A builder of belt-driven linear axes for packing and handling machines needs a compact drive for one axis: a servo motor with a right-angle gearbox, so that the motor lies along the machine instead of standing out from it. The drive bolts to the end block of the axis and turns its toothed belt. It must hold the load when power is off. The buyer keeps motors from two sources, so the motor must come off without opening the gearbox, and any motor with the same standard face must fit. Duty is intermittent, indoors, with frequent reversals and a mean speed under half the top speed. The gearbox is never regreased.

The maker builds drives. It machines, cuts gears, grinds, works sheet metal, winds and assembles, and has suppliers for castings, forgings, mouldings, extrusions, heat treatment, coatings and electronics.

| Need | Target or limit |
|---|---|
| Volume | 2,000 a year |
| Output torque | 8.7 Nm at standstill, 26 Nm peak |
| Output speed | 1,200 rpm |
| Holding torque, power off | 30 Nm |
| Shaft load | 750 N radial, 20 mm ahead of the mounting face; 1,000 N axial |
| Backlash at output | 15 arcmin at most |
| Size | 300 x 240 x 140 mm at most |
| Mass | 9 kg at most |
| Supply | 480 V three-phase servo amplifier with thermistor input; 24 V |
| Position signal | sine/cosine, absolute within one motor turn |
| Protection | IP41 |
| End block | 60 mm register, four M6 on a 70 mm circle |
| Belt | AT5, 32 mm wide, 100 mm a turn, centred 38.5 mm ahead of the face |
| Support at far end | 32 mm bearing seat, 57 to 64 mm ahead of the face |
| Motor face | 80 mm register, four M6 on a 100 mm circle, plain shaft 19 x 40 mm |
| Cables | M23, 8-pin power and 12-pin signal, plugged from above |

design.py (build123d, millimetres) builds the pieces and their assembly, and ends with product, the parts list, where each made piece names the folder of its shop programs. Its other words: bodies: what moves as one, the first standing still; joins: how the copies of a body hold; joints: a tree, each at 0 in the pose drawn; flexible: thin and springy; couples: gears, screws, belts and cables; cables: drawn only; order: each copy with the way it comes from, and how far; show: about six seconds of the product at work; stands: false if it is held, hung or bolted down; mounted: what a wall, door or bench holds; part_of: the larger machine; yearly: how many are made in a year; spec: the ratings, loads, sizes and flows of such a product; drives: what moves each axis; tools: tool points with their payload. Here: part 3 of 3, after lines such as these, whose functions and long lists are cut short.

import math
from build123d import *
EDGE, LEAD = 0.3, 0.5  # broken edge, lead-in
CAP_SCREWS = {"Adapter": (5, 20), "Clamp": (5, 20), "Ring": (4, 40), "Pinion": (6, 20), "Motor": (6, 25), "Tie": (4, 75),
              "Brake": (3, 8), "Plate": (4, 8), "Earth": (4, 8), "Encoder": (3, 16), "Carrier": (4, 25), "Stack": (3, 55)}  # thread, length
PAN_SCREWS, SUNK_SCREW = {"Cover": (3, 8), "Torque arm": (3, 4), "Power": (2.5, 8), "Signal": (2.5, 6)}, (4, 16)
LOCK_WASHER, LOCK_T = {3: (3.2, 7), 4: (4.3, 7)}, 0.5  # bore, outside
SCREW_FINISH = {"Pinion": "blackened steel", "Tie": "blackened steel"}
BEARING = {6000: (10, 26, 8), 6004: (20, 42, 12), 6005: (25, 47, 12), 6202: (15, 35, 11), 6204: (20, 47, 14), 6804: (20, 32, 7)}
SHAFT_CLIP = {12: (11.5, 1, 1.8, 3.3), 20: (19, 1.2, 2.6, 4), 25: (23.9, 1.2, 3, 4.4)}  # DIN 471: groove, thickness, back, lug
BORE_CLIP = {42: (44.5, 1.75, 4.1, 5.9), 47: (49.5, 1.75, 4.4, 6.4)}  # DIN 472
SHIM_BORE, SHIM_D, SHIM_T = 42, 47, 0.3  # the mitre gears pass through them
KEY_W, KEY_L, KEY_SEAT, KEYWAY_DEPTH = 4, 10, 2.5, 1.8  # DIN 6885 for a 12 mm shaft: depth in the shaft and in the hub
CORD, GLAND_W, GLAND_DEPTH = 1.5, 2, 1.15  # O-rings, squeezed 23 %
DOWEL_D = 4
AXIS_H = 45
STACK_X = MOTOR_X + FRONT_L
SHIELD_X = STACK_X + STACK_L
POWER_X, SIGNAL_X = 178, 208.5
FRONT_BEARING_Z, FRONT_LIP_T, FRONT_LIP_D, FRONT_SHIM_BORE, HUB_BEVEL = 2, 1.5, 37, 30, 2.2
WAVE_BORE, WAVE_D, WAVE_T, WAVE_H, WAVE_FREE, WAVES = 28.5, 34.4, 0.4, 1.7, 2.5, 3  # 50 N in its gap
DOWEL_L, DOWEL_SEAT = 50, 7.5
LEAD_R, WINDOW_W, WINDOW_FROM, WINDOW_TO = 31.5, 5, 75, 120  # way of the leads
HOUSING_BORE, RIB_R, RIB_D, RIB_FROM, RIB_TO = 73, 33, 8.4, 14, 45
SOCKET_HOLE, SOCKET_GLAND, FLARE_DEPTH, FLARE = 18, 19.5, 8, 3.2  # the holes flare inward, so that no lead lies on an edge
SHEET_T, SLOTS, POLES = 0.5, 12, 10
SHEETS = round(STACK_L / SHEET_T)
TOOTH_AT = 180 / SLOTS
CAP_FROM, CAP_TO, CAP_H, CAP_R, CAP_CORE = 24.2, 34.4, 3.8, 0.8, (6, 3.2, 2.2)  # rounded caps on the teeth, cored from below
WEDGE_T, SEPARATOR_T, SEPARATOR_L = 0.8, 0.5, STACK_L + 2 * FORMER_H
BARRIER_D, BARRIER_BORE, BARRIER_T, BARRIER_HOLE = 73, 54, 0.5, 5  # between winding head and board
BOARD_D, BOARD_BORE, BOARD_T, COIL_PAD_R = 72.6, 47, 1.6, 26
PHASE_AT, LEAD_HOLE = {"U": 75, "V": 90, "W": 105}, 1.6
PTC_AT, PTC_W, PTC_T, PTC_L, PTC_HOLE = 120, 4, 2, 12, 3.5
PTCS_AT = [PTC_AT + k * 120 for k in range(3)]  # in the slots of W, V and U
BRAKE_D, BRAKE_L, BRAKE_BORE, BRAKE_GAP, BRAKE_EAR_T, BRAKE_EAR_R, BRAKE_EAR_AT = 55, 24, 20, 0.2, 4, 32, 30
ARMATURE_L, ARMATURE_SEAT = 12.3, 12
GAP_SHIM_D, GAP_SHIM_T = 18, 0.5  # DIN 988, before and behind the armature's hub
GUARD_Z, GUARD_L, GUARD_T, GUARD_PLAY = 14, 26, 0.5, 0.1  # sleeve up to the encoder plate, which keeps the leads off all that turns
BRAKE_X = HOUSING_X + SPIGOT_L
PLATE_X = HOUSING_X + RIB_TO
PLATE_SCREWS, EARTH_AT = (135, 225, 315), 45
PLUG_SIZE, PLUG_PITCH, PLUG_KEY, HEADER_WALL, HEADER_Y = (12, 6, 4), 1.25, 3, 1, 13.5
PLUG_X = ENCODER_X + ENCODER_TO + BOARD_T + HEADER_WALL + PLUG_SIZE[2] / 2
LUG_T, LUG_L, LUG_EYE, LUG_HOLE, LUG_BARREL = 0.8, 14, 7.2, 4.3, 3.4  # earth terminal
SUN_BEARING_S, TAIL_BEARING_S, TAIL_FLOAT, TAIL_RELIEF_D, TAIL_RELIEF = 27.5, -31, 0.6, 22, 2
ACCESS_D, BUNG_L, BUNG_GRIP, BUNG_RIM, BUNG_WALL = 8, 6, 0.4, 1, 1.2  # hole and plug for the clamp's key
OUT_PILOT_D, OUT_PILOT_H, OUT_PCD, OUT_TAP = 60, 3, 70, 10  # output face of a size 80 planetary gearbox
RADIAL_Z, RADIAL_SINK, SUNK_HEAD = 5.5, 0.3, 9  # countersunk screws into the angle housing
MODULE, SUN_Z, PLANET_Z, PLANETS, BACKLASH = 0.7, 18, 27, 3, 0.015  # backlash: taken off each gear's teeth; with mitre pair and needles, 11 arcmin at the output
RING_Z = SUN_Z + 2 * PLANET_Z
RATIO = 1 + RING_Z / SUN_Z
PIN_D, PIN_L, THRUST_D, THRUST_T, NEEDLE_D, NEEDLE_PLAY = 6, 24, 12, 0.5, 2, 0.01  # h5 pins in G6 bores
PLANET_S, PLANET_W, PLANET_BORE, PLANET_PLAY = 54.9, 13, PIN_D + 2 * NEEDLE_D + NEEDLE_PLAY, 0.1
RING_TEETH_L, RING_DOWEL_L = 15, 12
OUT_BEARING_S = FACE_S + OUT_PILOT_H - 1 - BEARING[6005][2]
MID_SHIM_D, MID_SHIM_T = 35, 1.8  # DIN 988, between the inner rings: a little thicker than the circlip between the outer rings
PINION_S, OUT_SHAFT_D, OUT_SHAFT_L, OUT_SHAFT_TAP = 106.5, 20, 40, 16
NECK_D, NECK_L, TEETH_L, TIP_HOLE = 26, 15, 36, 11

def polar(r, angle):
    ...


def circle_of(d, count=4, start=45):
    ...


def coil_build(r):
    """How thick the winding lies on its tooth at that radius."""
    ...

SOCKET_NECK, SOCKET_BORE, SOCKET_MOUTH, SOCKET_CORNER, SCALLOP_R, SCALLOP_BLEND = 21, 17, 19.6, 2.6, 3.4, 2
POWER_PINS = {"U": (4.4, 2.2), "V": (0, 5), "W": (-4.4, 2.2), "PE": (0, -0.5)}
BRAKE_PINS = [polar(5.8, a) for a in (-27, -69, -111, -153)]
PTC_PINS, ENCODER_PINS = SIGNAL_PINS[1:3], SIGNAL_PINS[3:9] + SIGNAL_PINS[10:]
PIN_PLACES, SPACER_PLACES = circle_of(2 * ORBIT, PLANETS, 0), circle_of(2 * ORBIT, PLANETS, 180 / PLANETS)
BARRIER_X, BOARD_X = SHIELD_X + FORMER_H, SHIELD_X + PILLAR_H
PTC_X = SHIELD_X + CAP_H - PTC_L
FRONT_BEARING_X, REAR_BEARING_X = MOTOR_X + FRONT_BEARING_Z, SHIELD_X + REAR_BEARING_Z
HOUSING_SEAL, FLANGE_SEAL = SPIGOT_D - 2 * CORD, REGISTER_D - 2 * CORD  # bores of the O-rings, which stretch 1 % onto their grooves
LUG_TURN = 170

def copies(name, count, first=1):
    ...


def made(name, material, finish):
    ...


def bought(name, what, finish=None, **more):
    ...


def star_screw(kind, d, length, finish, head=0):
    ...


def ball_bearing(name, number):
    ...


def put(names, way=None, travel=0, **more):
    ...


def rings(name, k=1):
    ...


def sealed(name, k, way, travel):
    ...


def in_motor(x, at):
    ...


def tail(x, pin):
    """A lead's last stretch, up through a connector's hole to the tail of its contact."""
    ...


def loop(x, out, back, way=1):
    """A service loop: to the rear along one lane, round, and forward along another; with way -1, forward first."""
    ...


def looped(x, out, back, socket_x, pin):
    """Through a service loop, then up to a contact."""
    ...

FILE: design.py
def folded(y, pin):
    """An encoder lead: out of its plug, through a service loop that lies folded over the encoder's case, then up to its contact."""
    foot, riser = HEADER_Y + PLUG_SIZE[1], SIGNAL_X - pin[1]
    low, middle, high = (y, foot + FOLD_R), (y + FOLD_ASIDE, FOLD_MIDDLE), (y, FOLD_TOP)
    return [(in_motor(PLUG_X, (y, foot)), TOP), (in_motor(PLUG_X - FOLD_R, low), FRONT), *loop(FOLD_FRONT_X, low, middle, -1), *loop(FOLD_REAR_X, middle, high),
            (in_motor(riser + FOLD_R, high), FRONT), (in_motor(riser, (y, FOLD_TOP + FOLD_R)), TOP), tail(SIGNAL_X, pin)[-1]]


def on_disc(r, start, end):
    """A thermistor lead's way round the winding head, on the insulating disc."""
    way = math.copysign(1, end - start)
    angles = [start + way * DISC_BEND + (end - start - 2 * way * DISC_BEND) * k / 8 for k in range(9)]
    return [(in_motor(BARRIER_X + BARRIER_T + SIGNAL_WIRE, polar(r, a)), [0, *polar(way, a + 90)]) for a in angles]


def from_ptc(r, angle):
    return [(in_motor(x, polar(r, angle)), REAR) for x in (PTC_X + PTC_L, BARRIER_X - 1.5)]


def backward(points):
    return [(at, [-v for v in way]) for at, way in points[::-1]]


def lead(d, colour, *points):
    return {"d": d, "finish": colour, "through": [["frame", at, way] for at, way in points]}


REAR, FRONT, TIP, BACK, TOP, BELOW = [1, 0, 0], [-1, 0, 0], [0, -1, 0], [0, 1, 0], [0, 0, 1], [0, 0, -1]
STALL, PEAK, HOLDING, RPM, EFFICIENCY = 1.86, 5.6, 6, 6000, 0.94  # Nm of motor and brake; mitre pair 0.985, planets 0.98, bearings and seals 0.975
RADIAL_LOAD, AXIAL_LOAD = 750, 1000  # N on the output shaft
KEY = f"parallel key DIN 6885 A {KEY_W}x{KEY_W}x{KEY_L}"
BLACK, GEAR_STEEL = "#26262b paint", "case-hardening steel 16MnCr5"
POWER_SOCKET, SIGNAL_SOCKET = "M23 power receptacle, straight, 8 pins, 630 V 28 A", "M23 signal receptacle, straight, 12 pins"
BRAKE, ENCODER = f"permanent-magnet holding brake 24 V 15 W {HOLDING} Nm at 120 C", "hollow-shaft SinCos absolute encoder, 128 periods, 7-12 V"
STATOR_SHEETS, ROTOR_SHEETS = copies("Stator lamination", SHEETS), copies("Rotor lamination", SHEETS)
POWER_PARTS = ["Power connector-1", "Power insert-1", *copies("Power contact", 4), *copies("Brake contact", 4)]
SIGNAL_PARTS = ["Signal connector-1", "Signal insert-1", *copies("Signal contact", 12)]
ENCODER_COLOURS = ("white", "brown", "pink", "black", "grey", "orange", "red", "blue")
LUG_END = [c + d for c, d in zip(polar(RIB_R, EARTH_AT), polar(LUG_L, LUG_TURN))]
POWER_WIRE, BRAKE_WIRE, SIGNAL_WIRE, COIL_WIRE, BEND, DISC_BEND, BRAKE_LEADS_AT = 1.8, 1.2, 0.9, 0.7, 8, 5.5, 58
# Lanes of the service loops, as (out, back) in the housing's section, and the stations where they turn
PHASE_LANES = {"U": ((14.6, 28.5), (4.6, 33.5)), "V": ((9.5, 29.5), (-1.9, 33)), "W": ((-14.2, 28.8), (-4.4, 34))}
EARTH_LANES, BRAKE_LANES, PTC_LANES = ((-11, 27.5), (0, 30)), ((7.2, 33.5), (2.2, 33.5)), ((-4, 32), (-6.1, 32))
POWER_LOOP_X, EARTH_LOOP_X, PTC_LOOP_X, LUG_X = 196, 198, 215.5, PLATE_X + (LUG_BARREL + LUG_T) / 2
FOLD_FRONT_X, FOLD_REAR_X, FOLD_MIDDLE, FOLD_TOP, FOLD_ASIDE, FOLD_R = 200, 217.5, 27.5, 33, 3, 3  # the encoder leads' loop
PTC_OUT, PTC_BACK = LEAD_R + 0.6, LEAD_R - 0.6

STATOR_STEPS = [
    put(STATOR_SHEETS[0]), *[put(c, REAR, 3) for c in STATOR_SHEETS[1:]],
    put("Winding former-1", FRONT, 10), put("Winding former-2", REAR, 10), put(copies("Slot liner", SLOTS), REAR, 50),
    *[put(c, in_place="wound") for c in copies("Coil", SLOTS)], put(copies("Slot wedge", SLOTS), REAR, 55), put(copies("Phase separator", SLOTS // 2), REAR, 60),
    put(copies("PTC sensor", 3), REAR, 25), put("Insulating disc-1", REAR, 10), put("Connection board-1", REAR, 10)]
# The rotor's sheets are stacked on pins through their five pilot holes, which lines up the nubs, and baked into a pack that is pressed on in one stroke.
PACK_STEPS = [put(ROTOR_SHEETS[0]), *[put(c, REAR, 3) for c in ROTOR_SHEETS[1:]]]
ROTOR_STEPS = [
    put("Motor shaft-1"), put("Balance ring-1", REAR, 125), {"group": "rotor pack", "steps": PACK_STEPS}, put("@rotor pack", REAR, 125),
    put(copies("Magnet", POLES), REAR, 125), put("Balance ring-2", REAR, 90),
    put("Rotor band-1", in_place="wound"), put(rings("Rear bearing"), REAR, 80)]
MOTOR_STEPS = [
    put("Front shield-1"), put(rings("Front bearing"), FRONT, 20), put("Front shim-1", FRONT, 10), put("Circlip 42-1", FRONT, 10), put(copies("Stack dowel", 2), REAR, 15),
    {"group": "stator", "steps": STATOR_STEPS}, put("@stator", REAR, 55),
    {"group": "rotor", "steps": ROTOR_STEPS}, put("@rotor", REAR, 115), put("Circlip 20-1", FRONT, 45), put("Wave washer-1", REAR, 70),
    {"group": "rear shield", "steps": [put("Rear shield-1"), put("Housing O-ring-1", REAR, 8)]}, put("@rear shield", REAR, 90), put(copies("Stack screw", 2), REAR, 60),
    # With the shields clamped and the wave washer pressing, the brake's gap lies open to a feeler gauge until the guard goes on.
    put("Brake body-1", REAR, 65), put(copies("Brake screw", 3), REAR, 65), put("Brake shim-1", REAR, 40), put("Brake key-1", BACK, 10), put("Brake armature-1", REAR, 40),
    put("Brake shim-2", REAR, 30), put("Circlip 12-1", REAR, 30), put("Lead guard-1", REAR, 50),
    put("Rear housing-1", REAR, 70), put(copies("Tie screw", 4), FRONT, 90),
    put("Encoder plate-1", REAR, 40), put(copies("Plate screw", 3), REAR, 45), put("Earth lug-1", REAR, 40), put("Earth washer-1", REAR, 40), put("Earth screw-1", REAR, 45),
    put([f"Encoder {part}-1" for part in ("case", "board", "hub", "disc")], REAR, 40), put("Encoder screw-1", REAR, 30),
    put(copies("Torque arm washer", 2), REAR, 40), put(copies("Torque arm screw", 2), REAR, 45), put("Encoder plug-1", path=[[0, 0, 6], [20, 0, 0]]),
    put(copies("Connector seal", 2), TOP, 10), put(POWER_PARTS, TOP, 10), put(SIGNAL_PARTS, TOP, 30), put([*copies("Power screw", 4), *copies("Signal screw", 4)], TOP, 45), put(copies("Neck O-ring", 2), TOP, 25),
    {"group": "cover", "steps": [put("Rear cover-1"), put("Housing O-ring-2", FRONT, 8)]}, put("@cover", REAR, 10), put(copies("Cover screw", 4), REAR, 20),
    put("Rating label-1", TIP, 5), put(["Approval label-1", "Round label-1", "Heat label-1"], TOP, 45)]
CARRIER_STEPS = [
    put("Carrier-1"), put(copies("Planet pin", PLANETS), BACK, 15), put(copies("Thrust washer", PLANETS), BACK, 25), put(copies("Needle cage", PLANETS), BACK, 25),
    put(copies("Planet", PLANETS), BACK, 25), put(copies("Thrust washer", PLANETS, PLANETS + 1), BACK, 10),
    put(copies("Carrier post", PLANETS), BACK, 25), put("Carrier plate-1", BACK, 10), put(copies("Carrier screw", PLANETS), BACK, 30),
    *sealed("Output bearing", 1, TIP, 70)]
# Each output bearing is pressed on by its inner ring, up to the shoulder or the spacer; the outer rings slide in the flange.
PLANETARY_STEPS = [
    put("Output flange-1"), put("Circlip 47-2", TIP, 20), {"group": "carrier", "steps": CARRIER_STEPS}, put("@carrier", BACK, 70),
    put("Bearing spacer-1", TIP, 55), *sealed("Output bearing", 2, TIP, 55), put("Circlip 25-1", TIP, 45),
    put("Flange O-ring-1", BACK, 35), put("Ring dowel-1", BACK, 45), put("Ring gear-1", BACK, 45), put(copies("Ring screw", 4), BACK, 55),
    put("Pinion-1", TIP, 40), put("Pinion screw-1", TIP, 40), *sealed("Tip bearing", 1, TIP, 10), put("Gearbox label-1", TOP, 20)]
SUN_STEPS = [
    put("Sun shaft-1"), put(rings("Sun bearing"), TIP, 45), put("Bevel key-2", REAR, 10), put("Bevel gear-2", BACK, 65), put(rings("Tail bearing"), BACK, 12)]
HUB_STEPS = [
    put("Input hub-1"), put(rings("Hub bearing", 2), FRONT, 40), put(rings("Hub bearing"), FRONT, 30), put("Bevel key-1", BACK, 25), put("Bevel gear-1", FRONT, 20), put("Circlip 12-2", FRONT, 10)]

product = {
    "name": "Right-angle servo drive unit",
    "yearly": 2000,
    "part_of": "linear axis",
    "stands": False,
    "mounted": ["Output flange-1", "Tip bearing outer-1"],  # both sit in the housing of the axis, which also guards the pinion
    "pieces": {
        **made("Angle housing", "aluminium 6061-T6", "aluminium"),
        **made("Adapter plate", "aluminium 6061-T6", "aluminium"),
        **made("Input hub", "alloy steel 42CrMo4", "steel"),
        **made("Clamp ring", "alloy steel 42CrMo4", "blackened steel"),
        **made("Bevel gear", GEAR_STEEL, "steel"),
        **made("Sun shaft", GEAR_STEEL, "steel"),
        **made("Planet", GEAR_STEEL, "steel"),
        **made("Ring gear", "alloy steel 42CrMo4", "blackened steel"),
        **made("Output flange", "aluminium 6061-T6", "aluminium"),
        **made("Carrier", "alloy steel 42CrMo4", "steel"),
        **made("Carrier plate", "structural steel S355", "steel"),
        **made("Carrier post", "free-cutting steel 11SMnPb30", "steel"),
        **made("Pinion", GEAR_STEEL, "steel"),
        **made("Front shield", "aluminium A380", BLACK),
        **made("Stator lamination", "electrical steel M400-50A", BLACK),
        **made("Winding former", "PA6-GF30 V0", "white plastic"),
        **made("Insulating disc", "PET", "#e8dfc0 plastic"),  # class F laminate of aramid paper and PET film
        **made("Connection board", "FR4", "green plastic"),
        **made("Rear shield", "aluminium A380", BLACK),
        **made("Rear housing", "aluminium 6063-T6", BLACK),
        **made("Rear cover", "aluminium A380", BLACK),
        **made("Motor shaft", "steel C45", "steel"),
        **made("Rotor lamination", "electrical steel M400-50A", "steel"),
        **made("Balance ring", "brass C360", "brass"),
        **made("Encoder plate", "steel DC01", "zinc steel"),
        # Bearings at motor speed have seals that don't rub (2RZ), so they drag some 5 N mm each; output and tip bearings have lip seals (2RS).
        # Only the outer seals of output and tip bearings are drawn
        **ball_bearing("Hub bearing", 6005), **ball_bearing("Tail bearing", 6000), **ball_bearing("Sun bearing", 6204), **ball_bearing("Output bearing", 6005),
        **ball_bearing("Tip bearing", 6804), **ball_bearing("Front bearing", 6004), **ball_bearing("Rear bearing", 6202),
        **bought("Output bearing seal", "2RS lip seal, as fitted by the maker of the 6005", "black rubber", material="rubber NBR"),
        **bought("Tip bearing seal", "2RS lip seal, as fitted by the maker of the 6804", "black rubber", material="rubber NBR"),
        **bought("Needle cage", f"needle roller bearing cage K{PIN_D}x{PIN_D + 2 * NEEDLE_D}x{PLANET_W}", "steel", grams=2),
        **bought("Thrust washer", f"hardened shim washer DIN 988 {PIN_D}x{THRUST_D}x{THRUST_T}", "steel"),
        # Shims go in pairs, and what is taken from one is added to the other: that moves a bevel gear by up to 0.3 and the armature by up to 0.5.
        # Each is chosen by measuring, in steps of 0.05 and so that no end play is left, and is drawn at its middle size
        **bought("Shim", f"bearing shim ring {SHIM_BORE}x{SHIM_D}x{SHIM_T}", "steel"),
        **bought("Front shim", f"shim washer DIN 988 {FRONT_SHIM_BORE}x{BEARING[6004][1]}x{SHIM_T}", "steel"),

        **bought("Bearing spacer", f"shim washer DIN 988 {BEARING[6005][0]}x{MID_SHIM_D}x{MID_SHIM_T}", "steel"),
        **bought("Brake shim", f"shim washer DIN 988 {ARMATURE_SEAT}x{GAP_SHIM_D}x{GAP_SHIM_T}", "steel"),
        **bought("Wave washer", f"bearing preload wave washer for a 35 mm bore, {WAVES} waves, {WAVE_FREE} mm free", "blackened steel", material="spring steel", flexible=True),
        **{f"Circlip {n}": {"bought": f"circlip {standard} {n}x{sizes[1]}", "finish": "blackened steel", "material": "spring steel", "flexible": True}
           for standard, clips in (("DIN 471", SHAFT_CLIP), ("DIN 472", BORE_CLIP)) for n, sizes in clips.items()},
        **bought("Bevel key", KEY, "steel"),
        **bought("Brake key", KEY, "steel"),
        **bought("Planet pin", f"bearing pin {PIN_D} h5 x {PIN_L}, 100Cr6, hardened and ground", "steel"),
        **bought("Stack dowel", f"ISO2338 {DOWEL_D}x{DOWEL_L}"),
        **bought("Ring dowel", f"ISO2338 {DOWEL_D}x{RING_DOWEL_L}"),
        # Socket screws are class 10.9. Every screw without a lock washer comes coated with threadlocker, which is not drawn
        **{f"{name} screw": {"bought": f"ISO4762 M{d}x{length}", "finish": SCREW_FINISH.get(name, "zinc steel")} for name, (d, length) in CAP_SCREWS.items()},
        **{f"{name} screw": star_screw("pan head screw ISO 14583", *size, "zinc steel") for name, size in PAN_SCREWS.items()},
        "Radial screw": star_screw("countersunk screw ISO 14581", *SUNK_SCREW, "blackened steel", (SUNK_HEAD - SUNK_SCREW[0]) / 2),
        **bought("Torque arm washer", "DIN137 M3"),
        **bought("Earth washer", "serrated safety washer {}x{}x{}".format(*LOCK_WASHER[4], LOCK_T), "zinc steel"),
        **bought("Flange O-ring", f"ORING {FLANGE_SEAL:g}x{CORD}", material="rubber NBR"),
        **bought("Housing O-ring", f"ORING {HOUSING_SEAL:g}x{CORD}", material="rubber FKM"),
        **bought("Connector seal", f"ORING {SOCKET_GLAND}x{CORD}", material="rubber FKM"),
        **bought("Neck O-ring", f"ORING {SOCKET_NECK}x{CORD}", material="rubber FKM"),
        **bought("Access plug", f"ribbed push-in plug for an {ACCESS_D} mm hole", "black rubber", material="rubber NBR"),
        **bought("Slot liner", "aramid slot insulation paper 0.25 mm", "#e8dfc0 plastic", material="aramid paper", grams=0.3),
        **bought("Slot wedge", f"aramid slot wedge strip {WEDGE_T} mm", "#e8dfc0 plastic", material="aramid paper", grams=0.2),
        **bought("Phase separator", f"aramid phase insulation strip {SEPARATOR_T} mm", "#e8dfc0 plastic", material="aramid paper", grams=0.2),
        **bought("Lead guard", f"spiral-wound aramid insulating tube {BRAKE_D}x{GUARD_T}x{GUARD_L}", "#e8dfc0 plastic", material="aramid paper", grams=2.2),
        **bought("Coil", "enamelled copper winding wire 0.6 mm, grade 2, class F, 55 turns", "copper", material="copper", grams=15),
        **bought("PTC sensor", "PTC winding thermistor DIN 44082, 140 C, bead and leads with reinforced insulation for 480 V", "blue plastic", grams=0.2),
        **bought("Magnet", "NdFeB arc magnet N38UH 2.5x35", "nickel", grams=7.8),
        **bought("Rotor band", "glass-fibre banding tape", "#c9b877 plastic", grams=3.5),
        **bought("Brake body", BRAKE, "zinc steel", grams=370), **bought("Brake armature", BRAKE, "steel", grams=120),
        **bought("Encoder case", ENCODER, "aluminium", grams=46), **bought("Encoder hub", ENCODER, "steel", grams=15),
        **bought("Encoder board", ENCODER, "green plastic", grams=5), **bought("Encoder disc", ENCODER, "clear", material="glass", grams=1.5),
        **bought("Encoder plug", "keyed 8-way crimp plug", "white plastic", grams=0.5),
        **bought("Earth lug", "crimp ring terminal M4, 0.5 to 1.5 mm2", "tin", material="copper", grams=1),
        **bought("Power connector", POWER_SOCKET, "nickel", grams=52), **bought("Power insert", POWER_SOCKET, "white plastic", grams=7),
        **bought("Power contact", POWER_SOCKET, "gold", grams=0.8), **bought("Brake contact", POWER_SOCKET, "gold", grams=0.2),
        **bought("Signal connector", SIGNAL_SOCKET, "nickel", grams=24), **bought("Signal insert", SIGNAL_SOCKET, "grey plastic", grams=2),
        **bought("Signal contact", SIGNAL_SOCKET, "gold", grams=0.1),
        **bought("Rating label", "self-adhesive film label 50x30", "white plastic", material="PET"),
        **bought("Approval label", "self-adhesive film label 22x7", "white plastic", material="PET"),
        **bought("Round label", "self-adhesive film label, round", "white plastic", material="PET"),
        **bought("Heat label", "self-adhesive film label, triangular", "yellow plastic", material="PET"),
        **bought("Gearbox label", "self-adhesive film label 58x14", "white plastic", material="PET"),
    },
    "bodies": {
        "frame": ["Angle housing-1"],
        "rotor": ["Motor shaft-1", *ROTOR_SHEETS, *copies("Balance ring", 2), *copies("Magnet", POLES), "Rotor band-1", "Front bearing inner-1", "Rear bearing inner-1", "Circlip 20-1",
                  "Brake armature-1", "Brake key-1", *copies("Brake shim", 2), *copies("Circlip 12", 2), "Encoder hub-1", "Encoder disc-1", "Encoder screw-1",
                  "Input hub-1", "Clamp ring-1", "Clamp screw-1", "Bevel gear-1", "Bevel key-1", *copies("Hub bearing inner", 2)],
        "sun": ["Sun shaft-1", "Bevel gear-2", "Bevel key-2", "Tail bearing inner-1", "Sun bearing inner-1"],
        "output": ["Carrier-1", "Carrier plate-1", *copies("Planet pin", PLANETS), *copies("Thrust washer", 2 * PLANETS), *copies("Needle cage", PLANETS), *copies("Output bearing inner", 2),
                   *copies("Carrier post", PLANETS), *copies("Carrier screw", PLANETS), "Bearing spacer-1", "Circlip 25-1", "Pinion-1", "Pinion screw-1", "Tip bearing inner-1"],
        **{f"planet {k}": [f"Planet-{k}"] for k in range(1, PLANETS + 1)},
    },
    "joins": [
        # Four laser seams along the corner grooves join the stator sheets, also electrically; the paint covers them.
        *[[a, b, "weld"] for a, b in zip(STATOR_SHEETS, STATOR_SHEETS[1:])],
        # The rotor sheets carry bonding varnish; formers, papers, coils and sensors are set in impregnating resin.
        *[[a, b, "glue"] for a, b in zip(ROTOR_SHEETS, ROTOR_SHEETS[1:])],
        ["Winding former-1", STATOR_SHEETS[0], "glue"], ["Winding former-2", STATOR_SHEETS[-1], "glue"],
        *[[c, "Winding former-2", "glue"] for c in copies("Coil", SLOTS)],
        *[[a, b, "glue"] for a, b in zip(copies("Slot liner", SLOTS), copies("Coil", SLOTS))],
        *[[a, b, "glue"] for a, b in zip(copies("Slot wedge", SLOTS), copies("Slot liner", SLOTS))],
        *[[a, b, "glue"] for a, b in zip(copies("Phase separator", SLOTS // 2), copies("Slot liner", SLOTS)[1::2])],
        *[[a, b, "glue"] for a, b in zip(copies("PTC sensor", 3), copies("Coil", SLOTS)[3::4])],
        ["Insulating disc-1", "Winding former-2", "glue"], ["Connection board-1", "Winding former-2", "glue"],
        *[[c, "Front shield-1", "press"] for c in copies("Stack dowel", 2)],
        *[[c, "Motor shaft-1", "press"] for c in (*ROTOR_SHEETS, *copies("Balance ring", 2), "Front bearing inner-1", "Rear bearing inner-1")],
        # Each magnet is bonded to the whole stack, between its nubs, and to both rings; only the rings are named
        *[[c, ring, "glue"] for c in copies("Magnet", POLES) for ring in copies("Balance ring", 2)],
        *[["Rotor band-1", c, "glue"] for c in copies("Magnet", POLES)],
        ["Lead guard-1", "Brake body-1", "glue"],
        # Plug, inserts and contacts latch by their makers' barbs, drawn as light press fits
        ["Encoder plug-1", "Encoder board-1", "press"],
        *[[c, insert, "press"] for shell, insert, *contacts in (POWER_PARTS, SIGNAL_PARTS) for c in (shell, *contacts)],
        ["Clamp ring-1", "Input hub-1", "clamp"], ["Input hub-1", "Motor shaft-1", "clamp"],
        *[[c, "Input hub-1", "press"] for c in ("Bevel gear-1", *copies("Hub bearing inner", 2))],
        *[[c, "Sun shaft-1", "press"] for c in ("Bevel gear-2", "Tail bearing inner-1", "Sun bearing inner-1")],
        *[[c, "Carrier-1", "press"] for c in (*copies("Planet pin", PLANETS), *copies("Output bearing inner", 2), "Pinion-1")],
        *[[c, "Carrier plate-1", "press"] for c in copies("Planet pin", PLANETS)],
        ["Ring dowel-1", "Output flange-1", "press"],
        # Medium-strength retaining compound in the register spares the radial screws from bending, and keeps the grease in.
        ["Ring gear-1", "Angle housing-1", "glue"],
        *[[a, b, "snap"] for a, b in zip((*copies("Output bearing seal", 2), "Tip bearing seal-1"), (*copies("Output bearing outer", 2), "Tip bearing outer-1"))],
        ["Tip bearing inner-1", "Pinion-1", "press"], ["Access plug-1", "Adapter plate-1", "press"],
        ["Rating label-1", "Rear housing-1", "glue"], ["Approval label-1", "Rear housing-1", "glue"], ["Round label-1", "Front shield-1", "glue"],
        ["Gearbox label-1", "Ring gear-1", "glue"],
        ["Heat label-1", STATOR_SHEETS[SHEETS // 2], "glue"],  # it sticks to the paint over many sheets
    ],
    "joints": [
        {"name": "output", "type": "hinge", "on": "frame", "moves": "output", "at": [0, -OUT_BEARING_S, AXIS_H], "axis": TIP},
        {"name": "sun", "type": "hinge", "on": "frame", "moves": "sun", "at": [0, -SUN_BEARING_S, AXIS_H], "axis": TIP},
        {"name": "rotor", "type": "hinge", "on": "frame", "moves": "rotor", "at": [FRONT_BEARING_X, 0, AXIS_H], "axis": REAR},
        *[{"name": f"planet {k}", "type": "hinge", "on": "output", "moves": f"planet {k}", "at": [x, -PLANET_S - PLANET_W / 2, AXIS_H + z], "axis": TIP} for k, (x, z) in enumerate(PIN_PLACES, 1)],
    ],
    "couples": [
        *[{"follows": f"planet {k}", "drive": "output", "ratio": -RING_Z / PLANET_Z, "between": [f"Planet-{k}", "Ring gear-1"]} for k in range(1, PLANETS + 1)],
        {"follows": "sun", "drive": "output", "ratio": RATIO, "between": ["Sun shaft-1", "Planet-1"]},
        {"follows": "rotor", "drive": "sun", "ratio": -1, "between": ["Bevel gear-1", "Bevel gear-2"]},
    ],
    # Duty S3, as on the rating plate: the rated torque is the one at standstill, top speed is for the strokes of a cycle,
    # and the mean speed over a cycle stays under half of it.
    "drives": [{"joint": "output", "by": ["Coil-1", "Magnet-1"], "rated": round(STALL * RATIO * EFFICIENCY, 1), "peak": round(PEAK * RATIO * EFFICIENCY, 1), "speed": 6 * RPM / RATIO, "brake": True}],
    "tools": [{"on": "Pinion-1", "at": [0, -PINION_S - NECK_L, AXIS_H], "payload_kg": RADIAL_LOAD // 10}],
    # Supply, all from the amplifier in the cabinet, which also holds the fuses, the current limit, the brake's varistor
    # and the stop circuit (it removes torque and drops the brake):
    #   480 V three-phase, 3.1 A at stall, 12.4 A peak: power receptacle U, V, W - three leads of 0.75 mm2 - connection board - coils in star
    #   protective earth: power receptacle PE - ring terminal under its own screw and lock washer, on bare metal in the rear housing;
    #     tie and motor screws, on masked seats, carry it on to the shields and the gearbox, and the shields' bare faces to the welded stack
    #   24 V 0.63 A, the amplifier's brake output: power receptacle A, B - two leads - brake coil
    #   7 to 12 V 0.1 A, sine, cosine, references and data: signal receptacle - eight leads - keyed plug on the encoder's board
    #   thermistor input: signal receptacle - two leads - three PTCs in series, one in each phase, which trip the amplifier at 140 C
    # Each lead ends in a crimp contact that latches in its receptacle's keyed insert. A loop behind the encoder plate, in reach with the cover off,
    # lets the receptacle stand 40 mm clear of the housing while the contacts are put in or taken out.
    "cables": [
        *[lead(POWER_WIRE, f"{colour} plastic", *[(in_motor(x, polar(LEAD_R, angle)), REAR) for x in (BOARD_X + BOARD_T, BRAKE_X + GUARD_Z)],
               (in_motor(PLATE_X - BEND, PHASE_LANES[phase][0]), REAR), *looped(POWER_LOOP_X, *PHASE_LANES[phase], POWER_X, POWER_PINS[phase]))
          for (phase, angle), colour in zip(PHASE_AT.items(), ("brown", "black", "grey"))],
        lead(POWER_WIRE, "#9ac31c plastic", (in_motor(LUG_X, LUG_END), [0, *polar(1, LUG_TURN)]), (in_motor(LUG_X, (EARTH_LANES[0][0] + EARTH_LOOP_X - LUG_X, EARTH_LANES[0][1])), TIP),
             *looped(EARTH_LOOP_X, *EARTH_LANES, POWER_X, POWER_PINS["PE"])),
        *[lead(BRAKE_WIRE, f"{colour} plastic", (in_motor(x, polar(BRAKE_D / 2, BRAKE_LEADS_AT)), [0, *polar(1, BRAKE_LEADS_AT)]), (in_motor(x + r - BRAKE_D / 2, polar(r, BRAKE_LEADS_AT)), REAR),
               *looped(EARTH_LOOP_X, polar(r, BRAKE_LEADS_AT), back, POWER_X, at))
          for x, r, back, at, colour in zip((BRAKE_X + 7, BRAKE_X + 4), (LEAD_R + 1.2, LEAD_R + 2.8), BRAKE_LANES, BRAKE_PINS, ("blue", "red"))],
        *[lead(SIGNAL_WIRE, "white plastic", *start, (in_motor(BOARD_X + BOARD_T + LEAD, polar(r, PTC_AT)), REAR), (in_motor(BRAKE_X + GUARD_Z, polar(r, PTC_AT)), REAR),
               *looped(PTC_LOOP_X, polar(r, PTC_AT + 2), back, SIGNAL_X, at))
          for start, r, back, at in zip((from_ptc(PTC_OUT, PTC_AT), from_ptc(PTC_BACK, PTCS_AT[2]) + on_disc(PTC_BACK, PTCS_AT[2], PTC_AT)), (PTC_OUT, PTC_BACK), PTC_LANES, PTC_PINS)],
        *[lead(SIGNAL_WIRE, "white plastic", *from_ptc(r, a), *on_disc(r, a, b), *backward(from_ptc(r, b))) for r, a, b in zip((LEAD_R + 1.5, PTC_OUT), PTCS_AT, PTCS_AT[1:])],
        *[lead(SIGNAL_WIRE, f"{colour} plastic", *folded((k - 3.5) * PLUG_PITCH, at)) for k, (at, colour) in enumerate(zip(sorted(ENCODER_PINS), ENCODER_COLOURS))],
        # One end of each coil is soldered into the board; the other runs on to the neighbour of its pair.
        *[lead(COIL_WIRE, "copper", (in_motor(SHIELD_X + CAP_H + coil_build(COIL_PAD_R) - 0.3, at), REAR), (in_motor(BOARD_X, at), REAR)) for at in circle_of(2 * COIL_PAD_R, SLOTS, TOOTH_AT)],
        *[lead(COIL_WIRE, "copper", *[(in_motor(STACK_X - CAP_H, polar(LEAD_R, a + side)), [0, *polar(1, a + side + 90)]) for side in (-2, 2)]) for a in range(0, 360, 720 // SLOTS)],
    ],
    "order": [
        put("Angle housing-1"),
        # The inner shims lie in the housing, and the shafts slide in through them: a shim is changed without pulling a gear.
        put("Shim-3", TIP, 30), put("Shim-1", REAR, 32),
        {"group": "sun shaft", "steps": SUN_STEPS}, put("@sun shaft", TIP, 90), put("Shim-4", TIP, 35), put("Circlip 47-3", TIP, 35),
        {"group": "input hub", "steps": HUB_STEPS}, put("@input hub", REAR, 45), put("Shim-2", REAR, 20), put("Circlip 47-1", REAR, 20),
        put("Clamp ring-1", REAR, 15), put("Clamp screw-1", BACK, 40), put("Adapter plate-1", REAR, 20), put(copies("Adapter screw", 4), REAR, 35),
        # Both stages get their lifetime grease, 30 g in all, before they are joined; it is not drawn
        {"group": "planetary stage", "steps": PLANETARY_STEPS}, put("@planetary stage", TIP, 30),
        put("Radial screw-1", REAR, 18), put("Radial screw-2", TOP, 18), put("Radial screw-3", FRONT, 18), put("Radial screw-4", BELOW, 18),
        # The clamp screw stays slack until the motor is in, and is then tightened to 8.3 Nm through the access hole, before the motor screws.
        # That step, the latching of the contacts and the setting of the encoder to the winding are not listed
        {"group": "motor", "steps": MOTOR_STEPS}, put("@motor", REAR, 45), put(copies("Motor screw", 4), REAR, 30), put("Access plug-1", BACK, 10),
    ],
    "show": [{"move": {"output": 360}, "seconds": 2}, {"move": {"output": 180}, "seconds": 1.2}, {"move": {"output": 540}, "seconds": 1.4}, {"move": {"output": 0}, "seconds": 1.8}],
    "spec": {
        "grams": 8000,
        "size": [272, 210, 125], "volts": 480, "ip": 41,
        "mates": [["Output flange-1", f"PCD {OUT_PCD}"]],
        "loads": [*[{"on": "Pinion-1", "newtons": force, "way": way, "at": [0, -PINION_S - NECK_L, AXIS_H]} for force, way in ((RADIAL_LOAD, BELOW), (AXIAL_LOAD, BACK))],
                  {"joint": "output", "newton_metres": HOLDING * RATIO}],
    },
}
